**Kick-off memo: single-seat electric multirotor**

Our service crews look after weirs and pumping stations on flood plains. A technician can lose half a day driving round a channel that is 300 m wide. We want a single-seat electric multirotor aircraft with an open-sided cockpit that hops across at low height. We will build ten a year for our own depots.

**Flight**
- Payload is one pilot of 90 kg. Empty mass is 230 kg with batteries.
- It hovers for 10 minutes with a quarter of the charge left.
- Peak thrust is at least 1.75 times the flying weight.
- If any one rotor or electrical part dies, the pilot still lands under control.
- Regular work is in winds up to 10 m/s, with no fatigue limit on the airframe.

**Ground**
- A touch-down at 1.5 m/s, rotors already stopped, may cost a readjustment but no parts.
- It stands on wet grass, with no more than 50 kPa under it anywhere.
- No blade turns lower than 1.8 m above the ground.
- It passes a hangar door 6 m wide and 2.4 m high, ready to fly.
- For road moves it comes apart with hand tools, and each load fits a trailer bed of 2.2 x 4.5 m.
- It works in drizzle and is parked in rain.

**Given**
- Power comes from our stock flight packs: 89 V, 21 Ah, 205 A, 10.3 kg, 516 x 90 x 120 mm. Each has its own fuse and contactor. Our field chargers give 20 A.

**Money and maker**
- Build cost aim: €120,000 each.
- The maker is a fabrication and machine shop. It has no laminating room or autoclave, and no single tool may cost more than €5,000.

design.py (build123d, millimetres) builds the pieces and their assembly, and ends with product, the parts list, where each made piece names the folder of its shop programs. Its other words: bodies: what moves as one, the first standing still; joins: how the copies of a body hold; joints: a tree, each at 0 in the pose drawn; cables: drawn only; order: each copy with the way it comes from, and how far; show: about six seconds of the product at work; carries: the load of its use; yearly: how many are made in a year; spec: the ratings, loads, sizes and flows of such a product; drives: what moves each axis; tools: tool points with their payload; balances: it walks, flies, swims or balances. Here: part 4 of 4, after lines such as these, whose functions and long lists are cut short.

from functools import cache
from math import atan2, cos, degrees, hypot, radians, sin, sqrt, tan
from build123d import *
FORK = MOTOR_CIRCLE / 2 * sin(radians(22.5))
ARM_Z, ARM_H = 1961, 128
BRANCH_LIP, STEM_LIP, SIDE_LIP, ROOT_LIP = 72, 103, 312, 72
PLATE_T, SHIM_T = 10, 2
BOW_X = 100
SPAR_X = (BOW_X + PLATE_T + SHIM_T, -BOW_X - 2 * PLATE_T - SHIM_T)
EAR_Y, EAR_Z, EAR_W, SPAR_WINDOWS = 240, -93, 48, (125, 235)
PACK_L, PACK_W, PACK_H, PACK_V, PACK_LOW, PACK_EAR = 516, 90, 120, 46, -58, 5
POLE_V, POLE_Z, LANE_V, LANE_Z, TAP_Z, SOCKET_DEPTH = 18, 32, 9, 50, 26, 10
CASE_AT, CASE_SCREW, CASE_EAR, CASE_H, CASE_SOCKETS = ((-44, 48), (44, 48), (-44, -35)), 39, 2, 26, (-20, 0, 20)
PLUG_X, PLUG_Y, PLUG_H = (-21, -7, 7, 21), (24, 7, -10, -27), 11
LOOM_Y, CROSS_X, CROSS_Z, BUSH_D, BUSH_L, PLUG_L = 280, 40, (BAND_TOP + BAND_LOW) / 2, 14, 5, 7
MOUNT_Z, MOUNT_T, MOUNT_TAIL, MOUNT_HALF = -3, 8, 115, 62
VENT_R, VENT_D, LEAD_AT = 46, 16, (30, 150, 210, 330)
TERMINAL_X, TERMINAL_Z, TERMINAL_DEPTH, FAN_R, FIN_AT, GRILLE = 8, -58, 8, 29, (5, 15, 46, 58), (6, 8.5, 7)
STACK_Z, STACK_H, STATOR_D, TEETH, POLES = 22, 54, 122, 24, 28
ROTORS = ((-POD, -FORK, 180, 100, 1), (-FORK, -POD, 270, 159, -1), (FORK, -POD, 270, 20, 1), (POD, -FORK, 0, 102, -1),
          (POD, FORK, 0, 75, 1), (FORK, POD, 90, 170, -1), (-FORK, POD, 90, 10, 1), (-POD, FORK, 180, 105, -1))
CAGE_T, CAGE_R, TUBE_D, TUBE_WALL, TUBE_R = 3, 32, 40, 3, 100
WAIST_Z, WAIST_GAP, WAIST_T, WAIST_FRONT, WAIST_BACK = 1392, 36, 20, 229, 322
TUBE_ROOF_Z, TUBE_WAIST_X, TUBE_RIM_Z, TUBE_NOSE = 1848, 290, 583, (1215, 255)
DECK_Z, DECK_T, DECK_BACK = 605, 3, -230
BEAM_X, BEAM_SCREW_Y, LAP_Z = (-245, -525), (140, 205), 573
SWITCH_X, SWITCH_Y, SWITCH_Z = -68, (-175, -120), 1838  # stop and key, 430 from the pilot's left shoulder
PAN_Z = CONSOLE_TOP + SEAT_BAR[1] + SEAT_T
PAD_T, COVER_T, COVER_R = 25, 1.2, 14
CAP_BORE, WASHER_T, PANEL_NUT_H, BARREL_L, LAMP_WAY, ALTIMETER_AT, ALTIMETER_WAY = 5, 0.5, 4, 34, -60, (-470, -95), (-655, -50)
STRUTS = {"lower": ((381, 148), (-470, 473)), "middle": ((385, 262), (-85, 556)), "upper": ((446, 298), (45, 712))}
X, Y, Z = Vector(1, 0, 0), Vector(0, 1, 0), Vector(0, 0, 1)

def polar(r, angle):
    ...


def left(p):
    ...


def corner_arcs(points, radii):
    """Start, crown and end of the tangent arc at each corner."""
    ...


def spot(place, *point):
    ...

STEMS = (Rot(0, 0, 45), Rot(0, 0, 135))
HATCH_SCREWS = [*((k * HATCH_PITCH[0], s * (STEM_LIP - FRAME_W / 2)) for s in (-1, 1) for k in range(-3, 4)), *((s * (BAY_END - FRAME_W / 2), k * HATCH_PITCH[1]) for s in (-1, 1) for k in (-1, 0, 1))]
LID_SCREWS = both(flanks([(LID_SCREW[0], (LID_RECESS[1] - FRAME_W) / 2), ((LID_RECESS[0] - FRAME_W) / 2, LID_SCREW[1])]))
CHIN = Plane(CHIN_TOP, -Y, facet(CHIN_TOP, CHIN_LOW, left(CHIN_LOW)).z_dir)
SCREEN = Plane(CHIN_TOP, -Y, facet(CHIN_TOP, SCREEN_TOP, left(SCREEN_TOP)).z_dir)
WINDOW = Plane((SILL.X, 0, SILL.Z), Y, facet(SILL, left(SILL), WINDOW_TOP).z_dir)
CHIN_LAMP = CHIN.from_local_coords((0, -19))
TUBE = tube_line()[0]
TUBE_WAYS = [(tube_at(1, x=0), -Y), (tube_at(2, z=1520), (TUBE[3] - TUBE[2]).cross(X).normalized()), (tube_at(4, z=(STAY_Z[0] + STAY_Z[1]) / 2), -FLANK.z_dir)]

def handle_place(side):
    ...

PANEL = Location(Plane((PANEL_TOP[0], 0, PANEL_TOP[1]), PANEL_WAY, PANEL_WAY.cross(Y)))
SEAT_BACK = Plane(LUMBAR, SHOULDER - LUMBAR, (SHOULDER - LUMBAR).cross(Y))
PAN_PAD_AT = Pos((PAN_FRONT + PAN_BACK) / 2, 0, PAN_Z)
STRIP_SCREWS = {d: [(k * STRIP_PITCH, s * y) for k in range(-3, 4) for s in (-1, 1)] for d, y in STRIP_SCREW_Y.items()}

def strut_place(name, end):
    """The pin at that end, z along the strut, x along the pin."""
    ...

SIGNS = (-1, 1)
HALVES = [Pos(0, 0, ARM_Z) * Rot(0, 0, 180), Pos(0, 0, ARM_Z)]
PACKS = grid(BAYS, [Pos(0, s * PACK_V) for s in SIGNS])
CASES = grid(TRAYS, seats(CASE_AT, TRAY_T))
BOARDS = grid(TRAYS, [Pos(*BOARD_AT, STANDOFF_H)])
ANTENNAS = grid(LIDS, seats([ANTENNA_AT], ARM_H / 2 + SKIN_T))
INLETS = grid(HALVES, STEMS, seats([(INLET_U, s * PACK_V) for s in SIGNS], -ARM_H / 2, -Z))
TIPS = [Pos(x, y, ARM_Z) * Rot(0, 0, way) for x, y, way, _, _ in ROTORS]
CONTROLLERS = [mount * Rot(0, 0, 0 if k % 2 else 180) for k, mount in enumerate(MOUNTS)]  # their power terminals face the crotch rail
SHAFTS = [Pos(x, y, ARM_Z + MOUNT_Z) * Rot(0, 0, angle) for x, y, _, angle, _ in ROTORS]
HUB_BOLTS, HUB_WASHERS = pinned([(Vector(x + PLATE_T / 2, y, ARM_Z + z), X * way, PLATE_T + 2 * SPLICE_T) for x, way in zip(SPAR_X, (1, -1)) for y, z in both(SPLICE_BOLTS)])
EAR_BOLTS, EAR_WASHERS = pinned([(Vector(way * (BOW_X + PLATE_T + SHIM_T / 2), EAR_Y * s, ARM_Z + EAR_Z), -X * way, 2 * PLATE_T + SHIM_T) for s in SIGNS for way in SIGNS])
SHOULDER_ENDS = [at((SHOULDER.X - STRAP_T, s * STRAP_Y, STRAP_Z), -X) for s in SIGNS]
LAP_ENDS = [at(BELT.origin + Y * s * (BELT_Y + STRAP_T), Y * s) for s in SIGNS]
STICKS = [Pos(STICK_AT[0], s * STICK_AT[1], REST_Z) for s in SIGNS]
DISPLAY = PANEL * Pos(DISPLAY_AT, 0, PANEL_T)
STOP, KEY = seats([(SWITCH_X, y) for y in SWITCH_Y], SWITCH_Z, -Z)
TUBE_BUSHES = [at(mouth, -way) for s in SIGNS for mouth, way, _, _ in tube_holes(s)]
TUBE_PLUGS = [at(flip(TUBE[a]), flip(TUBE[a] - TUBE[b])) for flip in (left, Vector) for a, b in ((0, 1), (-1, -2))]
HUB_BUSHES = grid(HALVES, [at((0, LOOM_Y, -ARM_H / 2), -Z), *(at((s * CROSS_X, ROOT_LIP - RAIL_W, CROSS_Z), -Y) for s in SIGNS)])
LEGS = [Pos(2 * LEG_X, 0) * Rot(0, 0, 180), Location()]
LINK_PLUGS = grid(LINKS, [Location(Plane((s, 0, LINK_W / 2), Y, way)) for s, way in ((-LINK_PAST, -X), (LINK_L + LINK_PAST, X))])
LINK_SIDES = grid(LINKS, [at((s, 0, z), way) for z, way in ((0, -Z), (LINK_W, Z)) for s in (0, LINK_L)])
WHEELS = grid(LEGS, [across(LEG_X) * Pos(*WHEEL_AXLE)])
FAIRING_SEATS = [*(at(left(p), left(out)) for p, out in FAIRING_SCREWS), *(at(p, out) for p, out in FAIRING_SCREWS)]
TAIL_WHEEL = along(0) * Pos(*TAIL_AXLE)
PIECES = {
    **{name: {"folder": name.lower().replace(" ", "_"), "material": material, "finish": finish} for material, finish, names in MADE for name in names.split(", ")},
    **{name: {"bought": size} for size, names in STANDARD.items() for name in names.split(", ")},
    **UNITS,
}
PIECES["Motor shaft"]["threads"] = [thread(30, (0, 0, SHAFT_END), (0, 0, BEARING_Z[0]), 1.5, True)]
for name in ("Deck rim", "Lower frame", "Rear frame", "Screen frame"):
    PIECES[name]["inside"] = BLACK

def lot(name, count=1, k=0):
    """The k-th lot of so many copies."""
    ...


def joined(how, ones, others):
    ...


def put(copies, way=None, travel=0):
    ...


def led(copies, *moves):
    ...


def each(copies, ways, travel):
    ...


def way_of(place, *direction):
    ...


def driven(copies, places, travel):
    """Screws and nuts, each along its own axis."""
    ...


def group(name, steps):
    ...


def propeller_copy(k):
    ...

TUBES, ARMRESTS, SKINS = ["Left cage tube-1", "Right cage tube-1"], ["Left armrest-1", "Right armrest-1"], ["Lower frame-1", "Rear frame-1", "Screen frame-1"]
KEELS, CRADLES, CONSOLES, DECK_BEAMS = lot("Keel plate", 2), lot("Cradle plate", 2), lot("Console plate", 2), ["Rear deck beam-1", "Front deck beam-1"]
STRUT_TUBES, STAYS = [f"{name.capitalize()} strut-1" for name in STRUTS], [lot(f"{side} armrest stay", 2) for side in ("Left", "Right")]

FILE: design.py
# All welds are TIG, in jigs that hold the lugs on their sleeves; the halves of the rotor frame lie in one jig, with their links on; the skins are stitched.
# Sized for 2 g in flight, which is all that the rotors give, at 100 MPa beside the welds; the 3 g that the gear lets through give 100 MPa at the waist and 135 at most in tubes and gear.
# At the slots' round ends the decks' welds run out past the horns and are ground into the radius
# The panes are bonded with foam tape, lamp and slot liners with polyurethane, struts and magnets with epoxy, pads, covers, gaskets and edge strips with contact cement.
# Stators and outer bearing rings are both shrunk in and bonded with retaining compound; screws in tapped holes have thread locker, the propeller bolts locking wire
JOINS = [
    *joined("weld", ["Deck-1"], [*KEELS, *DECK_BEAMS, *CRADLES, "Deck rim-1", *CONSOLES]), *joined("weld", KEELS, [*DECK_BEAMS, CRADLES[1], "Console tie-3"]),
    *joined("weld", CRADLES, ["Cradle web-1"]), ["Apron-1", CRADLES[0], "weld"],
    *joined("weld", CONSOLES, ["Seat beam-1", *lot("Console tie", 3), "Instrument panel-1", "Chin bar-1", *lot("Seat bar", 2), "Belt bar-1"]),
    *joined("weld", ["Waist beam-1"], lot("Shoulder post", 2)), ["Switch panel-1", "Roof bow-1", "weld"],
    *joined("weld", TUBES, [DECK_BEAMS[0], "Seat beam-1", "Waist beam-1", *lot("Roof bow", 2), *SKINS]),
    ["Lower frame-1", "Deck rim-1", "weld"], ["Rear frame-1", "Screen frame-1", "weld"], ["Window surround-1", "Rear frame-1", "weld"],
    *joined("weld", ["Screen frame-1"], ["Chin bar-1", "Screen surround-1", *lot("Handle foot", 4)]), *joined("weld", ["Lower frame-1"], ARMRESTS),
    *joined("glue", ["Screen tape-1"], ["Screen surround-1", "Windscreen-1"]), *joined("glue", ["Window tape-1"], ["Window surround-1", "Rear window-1"]), ["Chin lamp-1", "Screen frame-1", "glue"],
    *joined("press", ["Deck-1"], [*lot("Clinch nut", 4), "Cable bush-13"]),
    *joined("glue", ["Seat shell-1"], ["Seat pad-1", "Back pad-1", "Head pad-1"]),
    ["Seat cover-1", "Seat pad-1", "glue"], ["Back cover-1", "Back pad-1", "glue"], ["Head pad-2", "Head pad-1", "glue"], ["Head cover-1", "Head pad-2", "glue"],
    *(join for k, tube in enumerate(STRUT_TUBES) for join in joined("glue", [tube], lot("Strut eye", 2, k))),
]
for k in range(2):
    bars, posts, deck, ribs, spars, crotches = (lot(name, n, k) for name, n in (("Leg bar", 2), ("Leg post", 2), ("Bottom deck", 1), ("Stem rib", 4), ("Hub spar", 2), ("Crotch rail", 2)))
    side, rear, front, root = (f"{name} rail-{k + 1}" for name in ("Side", "Rear", "Front", "Root"))
    JOINS += [*joined("weld", bars, lot("Leg web", 1, k)), *([bar, post, "weld"] for bar, post in zip(bars, posts)), *joined("weld", posts, lot("Fairing pad", 1, k)),
              *joined("weld", [TUBES[k], ARMRESTS[k]], STAYS[k]), *joined("press", [TUBES[k]], lot("Cable bush", 3, k) + lot("Tube plug", 2, k)), *joined("press", lot("Leg link", 1, k), lot("Link plug", 2, k)),
              *([wall, copy, "press"] for wall, copy in zip((*deck, root, root), lot("Cable bush", 3, 2 + k))), *joined("weld", lot("Grab handle", 1, k), lot("Handle foot", 2, k)),
              [f"Fairing post-{k + 1}", f"Tail cheek-{k + 1}", "weld"], *joined("press", lot("Avionics tray", 1, k), lot("Standoff", 4, k)),
              *joined("weld", deck, [*spars, *ribs, side, *crotches, rear, front, root]), *joined("weld", lot("Hub deck", 1, k), [*spars, side, rear, front, root]),
              *joined("weld", ribs[:2], [side, rear]), *joined("weld", ribs[2:], [side, front]), *joined("weld", spars[:1], [side, rear, root]), *joined("weld", spars[1:], [side, front, root]),
              *joined("weld", [f"Fork plate-{2 * k + 1}"], [rear, crotches[0], side]), *joined("weld", [f"Fork plate-{2 * k + 2}"], [side, crotches[1], front])]
    JOINS += joined("weld", lot("Lid frame", 1, k), lot("Hub deck", 1, k)) + joined("glue", lot("Lid frame", 1, k), lot("Lid gasket", 1, k))
    for n, rail_copy in enumerate((rear, front), 2 * k):
        skins = [side, rail_copy, *lot("Hub deck", 1, k), *lot("Fork plate", 1, n)]
        JOINS += joined("weld", lot("Hatch frame", 1, n), skins + lot("Stem rib", 2, n)) + joined("glue", lot("Hatch gasket", 1, n), skins)
    for n, rails in enumerate(([rear, crotches[0]], [crotches[0], side], [side, crotches[1]], [crotches[1], front])):
        JOINS += joined("weld", lot("Motor mount", 1, 4 * k + n), rails) + joined("glue", lot("Slot liner", 1, 4 * k + n), rails + lot("Edge strip", 2, 4 * k + n))
for k in range(len(ROTORS)):
    JOINS += [*joined("press", lot("Motor base", 1, k), lot("Stator", 1, k) + lot("Bearing outer ring", 2, k)), *joined("press", lot("Motor shaft", 1, k), lot("Motor bell", 1, k) + lot("Bearing inner ring", 2, k) + lot("Drive pin", 2, k)),
              *joined("glue", lot("Motor bell", 1, k), lot("Magnet ring", 1, k)), *joined("press", lot("Motor mount", 1, k), lot("Lead bush", 4, k))]


def cage_steps():
    return [
        put(KEELS), put(DECK_BEAMS, -Z, 120), put(CRADLES[1:], -X, 60), put(["Cradle web-1"], -X, 60), put(CRADLES[:1], -X, 60), put(["Apron-1"], -X, 60),
        group("deck", [put(["Deck-1"]), put(lot("Clinch nut", 4), -Z, 20)]), put(["@deck"], Z, 60), put(["Deck rim-1"], -X, 400),
        put(["Console tie-3"], Y, 150), put(CONSOLES, Z, 60), put(lot("Console tie", 2), -X, 120), put(["Seat beam-1", "Belt bar-1"], Y, 500), put(lot("Seat bar", 2), Z, 60),
        put(["Instrument panel-1"], way_of(PANEL, 0, 0, 1), 60), put(["Chin bar-1"], CHIN.z_dir, 60),
        put(TUBES[:1], -Y, 100), put(["Waist beam-1", *lot("Roof bow", 2)], Y, 100), put(TUBES[1:], Y, 100), put(lot("Shoulder post", 2), Z, 60), put(["Switch panel-1"], X, 60),
        put(["Lower frame-1"], (0.4, 0, -1), 300), put(ARMRESTS, -X, 100), *(put(stays, (-1, -0.25 * s, 0), 400) for stays, s in zip(STAYS, SIGNS)),
        group("rear frame", [put(["Rear frame-1"]), put(["Window surround-1"], -WINDOW.z_dir, 300)]), put(["@rear frame"], (0.8, 0, 0.6), 400),
        group("screen frame", [put(["Screen frame-1"]), put(["Screen surround-1"], -SCREEN.z_dir, 300)]), put(["@screen frame"], (-0.8, 0, 0.6), 400),
        *(step for k, s in enumerate(SIGNS) for way in [way_of(handle_place(s), 0, 0, 1)]
          for step in (group(f"handle {k + 1}", [put(lot("Grab handle", 1, k)), put(lot("Handle foot", 2, k), -way, 30)]), put([f"@handle {k + 1}"], way + X * 0.7, 60))),
        put(["Radar altimeter-1"], -Z, 200), put(lot("Altimeter screw", 2), Z, 20),
        *driven(lot("Cable bush", 6), TUBE_BUSHES, 120), put(["Cable bush-13"], Z, 60),
        *(led([copy], way_of(place, 0, 0, 10), Y * place.position.Y * -0.3, Z * -150) for copy, place in zip(lot("Tube plug", 4), TUBE_PLUGS)),
    ]


def ski_steps(k, ski, doubler, strip, blocks, screws):
    return [put(ski), put(doubler, Z, 20), put(blocks, Z, 40), put(screws, -Z, 40), put(strip, -Z, 20), put(lot("Strip screw", len(STRIP_SCREWS[6]), k), -Z, 20)]


def front_leg_steps(k):
    bars, posts, out, one = lot("Leg bar", 2, k), lot("Leg post", 2, k), Y * SIGNS[k], lambda name: lot(name, 1, k)
    ahead, (pivot, hip, axle, *link_sleeves), washers = way_of(LEGS[k], -1, 0, 0), lot("Pivot sleeve", 5, k), lot("Friction washer", 4, k)
    return [
        group(f"leg frame {k + 1}", [put(bars[:1]), put(posts[:1] + one("Leg web"), -ahead, 40), put(one("Fairing pad"), -ahead, 40), put(posts[1:], -ahead, 40), put(bars[1:], -ahead, 40)]),
        group(f"wheel {k + 1}", [put([axle]), put(one("Front wheel"), X, 60)]),
        group(f"link {k + 1}", [put(one("Leg link")), put(link_sleeves, X, 60), *driven(lot("Link plug", 2, k), LINK_PLUGS[2 * k:], 15), *driven(lot("Link washer", 4, k), LINK_SIDES[4 * k:], 10)]),
        group(f"ski {k + 1}", ski_steps(k, one("Front ski"), one("Front ski doubler"), one("Front wear strip"), lot("Ski bracket", 2, k), lot("Bracket screw", 4, k))),
        put([pivot], -Z, 60), put([hip], out, 60), put([f"@link {k + 1}"], out, 200), put(lot("Fork shim", 2, k) + washers[:2], -Z, 60), put([f"@leg frame {k + 1}"], out - Z, 400),
        put(lot("Leg brace", 2, k), out, 200), put(washers[2:], -Z, 40), put(lot("Pivot bolt", 2, k) + one("Hip bolt"), -X, 130), put(lot("Pivot nut", 2, k) + one("Slip washer"), X, 35), put(one("Slip nut"), X, 30),
        put([f"@wheel {k + 1}"], -Z, 80), put(one("Link bolt") + one("Axle bolt"), -X, 100), put(one("Link nut") + lot("Link nut", 1, 2 + k), X, 30),
        put(one("Ski sleeve") + lot("Fork shim", 2, 2 + k), out, 60), put([f"@ski {k + 1}"], -Z, 80), put(one("Ski bolt"), -X, 160), put(one("Ski nut"), X, 30),
    ]


def rear_leg_steps():
    steps, nuts, washers = [], lot("Tail nut", 7), lot("Friction washer", 4, 2)
    for k, (name, tube) in enumerate(zip(STRUTS, STRUT_TUBES)):
        away = way_of(strut_place(name, 1), 0, 0, 1)
        steps += [group(f"{name} strut", [put([tube]), *each(lot("Strut eye", 2, k), [way_of(strut_place(name, end), 0, 0, -1) for end in (0, 1)], 70)]),
                  put(lot("Fork shim", 14)[8 + k::3], away, 100), put([f"@{name} strut"], away, 100)]
    return [
        *steps, put(lot("Keel bolt", 3), -Y, 70), put(nuts[:3], Y, 30),
        *(group(f"cheek {k + 1}", [put(lot("Tail cheek", 1, k)), put(lot("Fairing post", 1, k), Y * s, 30)]) for k, s in enumerate(SIGNS)),
        group("tail wheel", [put(["Tail sleeve-1"]), put(["Tail wheel-1"], Y, 40)]),
        group("tail ski", ski_steps(2, ["Tail ski-1"], ["Tail ski doubler-1"], ["Tail wear strip-1"], ["Tail upright-1"], lot("Upright screw", 2))),
        put(["@cheek 1"], -Y, 60), put(lot("Tail bolt", 4) + lot("Slip bolt", 2), -Y, 70), put(["@tail wheel"], Y, 60), put(washers[:2], Y, 70), put(["@tail ski"], Y, 120), put(washers[2:], Y, 60),
        put(["@cheek 2"], Y, 60), put(nuts[3:] + lot("Slip washer", 2, 1), Y, 30), put(lot("Slip nut", 2, 1), Y, 30),
        *each(["Left leg fairing-1", "Right leg fairing-1"], (-Y, Y), 400), *driven(lot("Fairing screw", 8), FAIRING_SEATS, 20),
    ]


def cockpit_steps():
    panel, back = way_of(PANEL, 0, 0, 1), SEAT_BACK.z_dir
    return [
        led(["Seat shell-1"], (-100, 0, 245), (-245, 0, 0), (0, 0, 1000)), put(lot("Seat screw", 4), Z, 30), put(lot("Seat screw", 2, 2), -X, 30), put(lot("Foot plate", 2), Z, 40), put(lot("Foot plate screw", 4), Z, 20),
        put(["Display-1"], panel, 50), put(["Panel nut-1"], -panel, 40), put(["Key switch-1", "Stop switch-1"], -Z, 50), put(lot("Panel nut", 3)[1:], Z, 40),
        put(lot("Control stick", 2), Z, 50), put(lot("Stick screw", 4), Z, 12),
        put(["Seat pad-1"], Z, 40), put(["Seat cover-1"], Z, 40), put(["Back pad-1"], back, 40), put(["Back cover-1"], back, 40),
        put(["Head pad-1"], -X, 40), put(["Head pad-2"], -X, 40), put(["Head cover-1"], -X, 60),
        put(["Harness-1"], (-1, 0, 1), 60), *driven(lot("Harness washer", 4), SHOULDER_ENDS + LAP_ENDS, 20), put(lot("Shoulder bolt", 2), -X, 40), *driven(lot("Lap bolt", 2), LAP_ENDS, 40),
        put(lot("Lamp washer", 2), X, 20), put(["Lamp board-1"], X, 20), put(lot("Lamp board screw", 2), X, 20), put(["Lamp lens-1"], X, 30), put(lot("Lamp cap", 2), X, 30), put(lot("Lamp screw", 2), X, 40),
        put(["Chin lamp-1"], CHIN.z_dir, 20), put(["Screen tape-1"], SCREEN.z_dir, 30), put(["Windscreen-1"], (-1, 0, 1), 60), put(["Window tape-1"], WINDOW.z_dir, 30), put(["Rear window-1"], WINDOW.z_dir, 30),
    ]


def half_steps(k):
    way, tips = lambda *direction: way_of(HALVES[k], *direction), TIPS[4 * k:4 * k + 4]
    return [
        group(f"half {k + 1}", [
            put(lot("Bottom deck", 1, k)), put(lot("Hub spar", 2, k) + lot("Stem rib", 4, k), Z, 80), put(lot("Side rail", 1, k), way(0, 1, 0), 150), put(lot("Root rail", 1, k), way(0, -1, 0), 120),
            put(lot("Rear rail", 1, k) + lot("Front rail", 1, k), way(0, -1, 0), 150), *each(lot("Crotch rail", 2, k), (way(1, 1, 0), way(-1, 1, 0)), 150),
            *each(lot("Motor mount", 4, k), [way_of(tip, 1, 0, 0) for tip in tips], 180), put(lot("Hatch frame", 2, k), Z, 40),
            put(lot("Lid frame", 1, k), Z, 40), put(lot("Hub deck", 1, k) + lot("Fork plate", 2, k), Z, 40), put(lot("Slot liner", 4, k), -Z, 150),
            *(put(lot("Edge strip", 2, 4 * k + n), way_of(tip, 1, 0, 0), 20) for n, tip in enumerate(tips)),
            put(lot("Damper", 4, k), Z, 150), put(lot("Damper screw", 4, k), -Z, 15), *driven(lot("Cable bush", 3, 2 + k), HUB_BUSHES[3 * k:], 15),
            put(lot("Charging inlet", 4, k), -Z, 50), put(lot("Skin nut", 4, k), Z, 140)]),
        put([f"@half {k + 1}"], Z, 200), put(lot("Ear shim", 2, k), -Z, 80),
        *(led([copy], way_of(place, 0, 0, travel), Z * -200, (-place.position.X, SIGNS[k] * 600, 0))
          for name, places, travel in (("Ear bolt", EAR_BOLTS, 40), ("Ear washer", EAR_WASHERS, 25), ("Ear nut", EAR_WASHERS, 25)) for copy, place in zip(lot(name, 2, k), places[2 * k:])),
    ]


def splice_steps():
    rear_inner, rear_outer, front_outer, front_inner = lot("Hub link", 4)
    return [led([rear_inner], X * -60, Z * -200), led([front_inner], X * 60, Z * -200), *each([rear_outer, front_outer], (X, -X), 200), *driven(lot("Hub bolt", 8), HUB_BOLTS, 60),
            *driven(lot("Hub washer", 8), HUB_WASHERS, 30), *driven(lot("Hub nut", 8), HUB_WASHERS, 30)]


def supply_steps(k):
    cases = (["Flight computer-1", "Telemetry radio-1"], ["Flight computer-2", "Flight computer-3"])[k] + lot("Converter", 1, k)
    return [
        group(f"tray {k + 1}", [put(lot("Avionics tray", 1, k)), put(lot("Standoff", 4, k), -Z, 20), put(cases, Z, 20), put(lot("Case screw", 6, k), Z, 40), put(lot("Contactor board", 1, k), Z, 20),
                                put(lot("Board screw", 4, k), Z, 20)]),
        put([f"@tray {k + 1}"], Z, 150), put(lot("Tray screw", 4, k), Z, 120),
        group(f"lid {k + 1}", [put(lot("Hub lid", 1, k)), put(lot("Antenna", 1, k), Z, 50), put(lot("Skin nut", 1, 8 + k), -Z, 50)]),
        put(lot("Battery pack", 4, k), Z, 150), put(lot("Pack screw", 8, k), Z, 80), put(lot("Hatch gasket", 2, k) + lot("Lid gasket", 1, k), Z, 20),
        put([f"@lid {k + 1}"], Z, 50), put(lot("Battery hatch", 2, k), Z, 20), put(lot("Lid screw", len(LID_SCREWS), k) + lot("Hatch screw", 2 * len(HATCH_SCREWS), k), Z, 20),
    ]


def drive_steps(k):
    one = lambda name: lot(name, 1, k)
    lower, upper = zip(lot("Bearing outer ring", 2, k), lot("Bearing inner ring", 2, k))
    return [
        group(f"rotor {k + 1}", [put(one("Motor bell")), put(one("Magnet ring"), -Z, 70), put(one("Motor shaft"), -Z, 110), put(lot("Drive pin", 2, k), Z, 50)]),
        group(f"motor {k + 1}", [put(one("Motor base")), put(one("Stator"), Z, 70), put(list(upper), Z, 30), put(one("Bearing spacer"), -Z, 80), put(list(lower), -Z, 30),
                                 put([f"@rotor {k + 1}"], Z, 100), put(one("Tab washer"), -Z, 20), put(one("Shaft nut"), -Z, 20)]),
        put(one("Pod cowl"), way_of(TIPS[k], 1, 0, 0), 120), put(lot("Cowl screw", 2, k), -Z, 60), put([f"@motor {k + 1}"], Z, 100), put(lot("Motor screw", 6, k) + lot("Lead bush", 4, k), -Z, 80),
        put(one("Speed controller"), -Z, 80), put(lot("Controller screw", 4, k), -Z, 80), put(one("Pod boss"), -Z, 100), put(lot("Boss screw", 3, k), -Z, 20),
    ]


ORDER = [
    *cage_steps(), *front_leg_steps(0), *front_leg_steps(1), *rear_leg_steps(), *cockpit_steps(),
    *half_steps(0), *half_steps(1), *splice_steps(),
    *(step for k in range(len(ROTORS)) for step in drive_steps(k)), *supply_steps(0), *supply_steps(1),
    *(step for k in range(len(ROTORS)) for step in (put(propeller_copy(k), Z, 40), put(lot("Clamp plate", 1, k), Z, 20), put(lot("Propeller washer", 6, k), Z, 20), put(lot("Propeller bolt", 6, k), Z, 70))),
]
ROTOR_PARTS = (("Motor shaft", 1), ("Bearing inner ring", 2), ("Bearing spacer", 1), ("Tab washer", 1), ("Shaft nut", 1), ("Motor bell", 1), ("Magnet ring", 1), ("Drive pin", 2), ("Clamp plate", 1),
               ("Propeller washer", 6), ("Propeller bolt", 6))
# The three wheels turn freely and stand clear of the floor
HANDLING_WHEELS = {"left wheel": ("Front wheel-1", WHEELS[0]), "right wheel": ("Front wheel-2", WHEELS[1]), "tail wheel": ("Tail wheel-1", TAIL_WHEEL)}


def spun(turns):
    return {f"rotor {k + 1}": 360 * turns * rotor[4] for k, rotor in enumerate(ROTORS)}


def cable(d, finish, *points):
    """Straights and bends of a little over three diameters; (point, radius) for a wider bend."""
    radii = [0, *(p[1] if isinstance(p, tuple) else 3.05 * d for p in points[1:-1]), 0]
    points = [p[0] if isinstance(p, tuple) else p for p in points]
    arcs = corner_arcs(points, radii)
    return {"d": d, "finish": finish, "through": [["airframe", list(p), list((b[0] - a[2]).normalized())] for a, b in zip(arcs, arcs[1:]) for p in (a[2], b[0])]}


def plugged(place, x, y, top, height):
    """Out of an upright plug, up to a height in the arm."""
    mouth = spot(place, x, y, top)
    return [mouth, Vector(mouth.X, mouth.Y, ARM_Z + height)]


ORANGE, LANE_FINISH, LANE_D = "#e8641b plastic", ("#6a3fa0 plastic", "#2f8f4e plastic"), 3.5
# The plugs of a contactor board, row by row, each with the height at which its lead runs off. Near rotors are those of the board's own half.
PORTS = ((("near rotor 4", 4), ("near rotor 3", 6), ("near rotor 2", 2), ("near rotor 1", -4)),
         (("switches", 32), ("stick", 36), ("nose", 52), ("spare", 48)),
         (("converter", -2), ("computer 1", 44), ("computer 2", 24), ("computer 3", 12)),
         (("far rotor 1", 14), ("far rotor 2", -4), ("far rotor 3", -8), ("far rotor 4", 10)))
COMPUTER_CASES, LOOM_ANGLES = (0, 1, 3), (180, 0, 300, 60, 120, 240)


def board_plug(lane, name):
    (x, y, height), = ((x, y, height) for y, row in zip(PLUG_Y, PORTS) for x, (port, height) in zip(PLUG_X, row) if port == name)
    return plugged(BOARDS[lane], x, y, PLUG_H, height)


def case_plug(case, socket, like):
    """Up to the height of another point of its lead."""
    return plugged(CASES[case], CASE_SOCKETS[socket], 0, CASE_H, like.Z - ARM_Z)


def crossing(lane, n):
    """Through the lane's own pair of grommets to the other half, as the n-th of six leads."""
    dx, dz = polar(3.8, LOOM_ANGLES[n])
    return [spot(HALVES[lane], CROSS_X + dx, s * ROOT_LIP, CROSS_Z + dz) for s in (1, -1)]


def rotor_cables(k):
    n, side = k % 4, SIGNS[k % 2]
    half, stem, tip, pack, mount = HALVES[k // 4], HALVES[k // 4] * STEMS[n // 2], TIPS[k], PACKS[k], CONTROLLERS[k]
    aft, track, fork, socket, cables = -SIGNS[n // 2], BRANCH_LIP + 9, FORK * sqrt(2), PACK_L / 2 - SOCKET_DEPTH, []

    def into_pod(y, way):
        """The upper lead of a rail goes to the farther terminal."""
        z, flank = -30 + 6 * way, VENT_R if y > 0 else -VENT_R
        return [spot(tip, -200, y, z), spot(tip, -18 + 7 * way, y, z), spot(tip, way * TERMINAL_X, flank, -50 + 4 * way), spot(tip, way * TERMINAL_X, flank, MOUNT_Z - MOUNT_T + TERMINAL_Z - TERMINAL_DEPTH)]

    for s, finish in zip(SIGNS, (ORANGE, "black rubber")):
        v, way = side * PACK_V + s * POLE_V, -s * side
        cables.append(cable(10, finish, *(spot(pack, u, s * POLE_V, POLE_Z) for u in (socket, socket + 50)), (spot(stem, fork + track * sqrt(2) + abs(v), v, -30 + 6 * way), 100), *into_pod(-side * track, way)))
    for lane, s in enumerate(SIGNS):
        v, y, near = side * PACK_V + s * LANE_V, track + 2.2 * s * side, lane == k // 4
        start = board_plug(lane, f"near rotor {n + 1}") if near else [*board_plug(lane, f"far rotor {n + 1}"), *crossing(lane, n)]
        window = spot(half, aft * (SPAR_X[0] + PLATE_T / 2), SPAR_WINDOWS[n in (1, 2)] + 8 * s * aft * near, 8 if near else 24)
        cables += [cable(LANE_D, LANE_FINISH[lane], *start, window, *(spot(pack, -u, s * LANE_V, LANE_Z) for u in (socket + 70, socket))),
                   cable(LANE_D, LANE_FINISH[lane], spot(pack, socket, s * LANE_V, LANE_Z), (spot(stem, fork + abs(v) - y * sqrt(2), v, LANE_Z), 60), *into_pod(side * y, -s * side))]
    inlet = spot(INLETS[k], 0, 0, -BARREL_L)
    return [
        *cables, cable(6, ORANGE, inlet, Vector(inlet.X, inlet.Y, ARM_Z + TAP_Z), spot(pack, socket, 0, TAP_Z)),
        *(cable(d, finish, spot(mount, *polar(VENT_R, angle), TERMINAL_Z - TERMINAL_DEPTH), spot(mount, *polar(VENT_R, angle), MOUNT_T + STACK_Z - 3))
          for (d, finish), angle in zip([(8, ORANGE)] * 3 + [(3, "grey plastic")], LEAD_AT)),
    ]


def hub_cables(lane):
    """From a lane's board to its converter and to all three computers; from its pack to the converter; from its antenna to a computer."""
    converter, pack, cables, socket = 3 * lane + 2, PACKS[4 * lane + 3], [], PACK_L / 2 - SOCKET_DEPTH
    for n, case in enumerate(COMPUTER_CASES):
        start = board_plug(lane, f"computer {n + 1}") + (crossing(lane, 4 + n % 2) if case // 3 != lane else [])
        cables.append(cable(LANE_D, LANE_FINISH[lane], *start, *case_plug(case, lane, start[1])[::-1]))
    supply, window = board_plug(lane, "converter"), spot(HALVES[lane], SPAR_X[1] + PLATE_T / 2, SPAR_WINDOWS[0] + 22, 0)
    antenna = [spot(ANTENNAS[lane], -4, 0, -BARREL_L - depth) for depth in (0, 12)]
    return [*cables, cable(4, "#c0281e plastic", *supply, *case_plug(converter, 2, supply[1])[::-1]),
            cable(4, ORANGE, *case_plug(converter, 0, window), window, *(spot(pack, -u, 0, TAP_Z) for u in (socket + 70, socket))),
            cable(3, "grey plastic", *antenna, *case_plug(3 * lane, 2, antenna[1])[::-1])]


def behind(unit, x, y, depth):
    return [spot(unit, x, y, -BARREL_L), spot(unit, x, y, -BARREL_L - depth)]


def cockpit_cables(lane):
    """Down through the hub's floor: along the front bow to the switches, and by the cage tube to the stick, the nose and the tail."""
    s, flip = SIGNS[lane], (left, Vector)[lane]
    roof, waist, flank = ((flip(p), flip(way)) for p, way in TUBE_WAYS)
    tube, stick, stop = [flip(p) for p in TUBE], STICKS[lane].position - Z * 20, behind(STOP, -4, -4 * s, 14)

    def down(port, x, y, z):
        start = board_plug(lane, port)
        return [*start, *(Vector(x, s * (LOOM_Y + y), height) for height in (start[1].Z, z))]

    def into_tube(port, x, y):
        return [*down(port, x, y, TUBE_ROOF_Z + y), roof[0] + Vector(x, s * y, y)]

    nose = [CHIN_LAMP - CHIN.z_dir * 40, CHIN_LAMP] if lane == 0 else behind(DISPLAY, -4, 0, 40)[::-1]
    bow = [Vector(6 - BOW_X, y, stop[1].Z) for y in (EAR_Y - 30, SWITCH_Y[1])] if lane else []
    lamp = [(tube[2] + Z * 3, TUBE_R), waist[0], waist[0] + waist[1] * 40, *(Vector(x, LAMP_WAY, WAIST_Z + z) for x, z in ((284, 30), (284, 0), (WAIST_BACK + WASHER_T, 0)))]
    return [
        cable(4, LANE_FINISH[lane], *down("switches", -2.4, -2.4, stop[1].Z), *bow, *stop[::-1]),
        cable(3, LANE_FINISH[lane], *behind(STOP, 4 + 2 * s, -4 * s, 10), *behind(KEY, 4 + 2 * s, -4 * s, 10)[::-1]),
        cable(4, "black rubber", *into_tube("nose", -2.4, 2.4), (tube[1], TUBE_R), tube[0] + (tube[0] - tube[1]).normalized() * 30, flip(Vector(-790, 150, 1125)), flip(Vector(-800, 30, 1125)), *nose),
        cable(4, "black rubber", *into_tube("stick", 2.4, -2.4), *((p - Vector(6, 0, 3), TUBE_R) for p in tube[2:5]), flank[0], flank[0] + flank[1] * 40, Vector(0, stick.Y, stick.Z), stick + X * 12),
        *([cable(3, "black rubber", *into_tube("spare", 2.4, 2.4), *lamp)] if lane == 0 else []),
    ]


RADIO, RADIO_FEED, RADIO_ANTENNA = 4, board_plug(1, "spare"), behind(ANTENNAS[1], 4, 0, 12)
CABLES = [
    *(line for k in range(len(ROTORS)) for line in rotor_cables(k)), *(line for lane in range(2) for line in hub_cables(lane) + cockpit_cables(lane)),
    cable(LANE_D, LANE_FINISH[1], *RADIO_FEED, *case_plug(RADIO, 1, RADIO_FEED[1])[::-1]), cable(3, "grey plastic", *RADIO_ANTENNA, *case_plug(RADIO, 2, RADIO_ANTENNA[1])[::-1]),
    cable(4, "black rubber", *behind(DISPLAY, 4, 0, 20), Vector(-750, ALTIMETER_WAY[1], 900), Vector(-670, ALTIMETER_WAY[1], 840), Vector(*ALTIMETER_WAY, 740), Vector(*ALTIMETER_WAY, LAP_Z + 2),
          Vector(-600, -80, LAP_Z + 4), Vector(ALTIMETER_AT[0] - 28, -88, DECK_Z - 20)),
]

product = {
    "name": "Single-seat octocopter",
    "yearly": 10,
    "pieces": PIECES,
    "bodies": {"airframe": ["Deck-1"], **{f"rotor {k + 1}": [*(copy for name, n in ROTOR_PARTS for copy in lot(name, n, k)), *propeller_copy(k)] for k in range(len(ROTORS))},
               **{name: [copy] for name, (copy, _) in HANDLING_WHEELS.items()}},
    "joins": JOINS,
    "joints": [*({"name": f"rotor {k + 1}", "type": "hinge", "on": "airframe", "moves": f"rotor {k + 1}", "at": list(shaft.position), "axis": [0, 0, 1]} for k, shaft in enumerate(SHAFTS)),
               *({"name": name, "type": "hinge", "on": "airframe", "moves": name, "at": list(place.position), "axis": list(way_of(place, 0, 0, 1))} for name, (_, place) in HANDLING_WHEELS.items())],
    "drives": [{"joint": f"rotor {k + 1}", "by": [f"Stator-{k + 1}", f"Magnet ring-{k + 1}"], "rated": 34, "peak": 54, "speed": 6 * 2830, "brake": False} for k in range(len(ROTORS))],
    "tools": [{"on": "Seat shell-1", "at": [PAN_PAD_AT.position.X, 0, PAN_Z + PAD_T], "payload_kg": 90}],
    "balances": True,
    "carries": [{"on": ["Seat shell-1"], "newtons": 900}],
    # 89 V (101 V full), eight separate rails: each 24S pack gives 73 A in hover and 205 A at peak, through its own fuse and contactor and two 35 mm2 cores, to the 150 V 220 A controller of one rotor.
    # Each motor: three 25 mm2 phase leads and a thermistor lead from its controller, which commutates without an encoder, brakes electrically and feeds its own fan; there is no mechanical brake.
    # Each pack is charged at 20 A from its own inlet under the fork, through its charging switch, with the key out and the contactor open; the inlet's pilot contact bars arming.
    # 12 V, 8 A, two lanes that share no wire, plug or grommet: A (violet) from the left converter and board, B (green) from the right; 2.4 A at most. Each converter hangs on one pack's fused tap.
    # Every lead of a lane has four cores (12 V, ground, one CAN pair), a latching plug and a fuse of its own. Both lanes reach all three computers, and all eight packs and through them their controllers.
    # So a short, break or dead part costs one lane or one rotor. Lane A also serves the left stick and both lamps, lane B the right stick, display, radar altimeter and radio; with a lane lost the computers land.
    # A pack reports cells, temperature and contactor on both lanes. It feeds its contactor itself: it precharges for 2 s and closes only if both lanes' 12 V stand and two computers arm it.
    # It opens when they disarm it, which they do only on the ground, or when the 12 V of both lanes has gone.
    # Stop switch: one normally closed pole in each lane's RUN line, which feeds the packs' 12 V and holds the converter on. Pressed, it drops all eight contactors and both converters, and nothing restarts on release.
    # It is also the everyday off switch, so a stuck pole shows. Key switch: one pole for each converter's remote input; it only starts, and does nothing in flight. A lane with a broken loom stays off, which bars arming.
    # Each antenna's satellite receiver and compass go to the computer under it (grey), the right one's telemetry antenna to the radio.
    "cables": CABLES,
    "order": ORDER,
    "show": [{"light": True, "seconds": 0.5}, {"move": spun(1), "seconds": 2}, {"move": spun(7), "seconds": 3, "steady": True}, {"move": spun(8), "seconds": 1}],
    "spec": {"grams": 230000, "volts": 89},
}
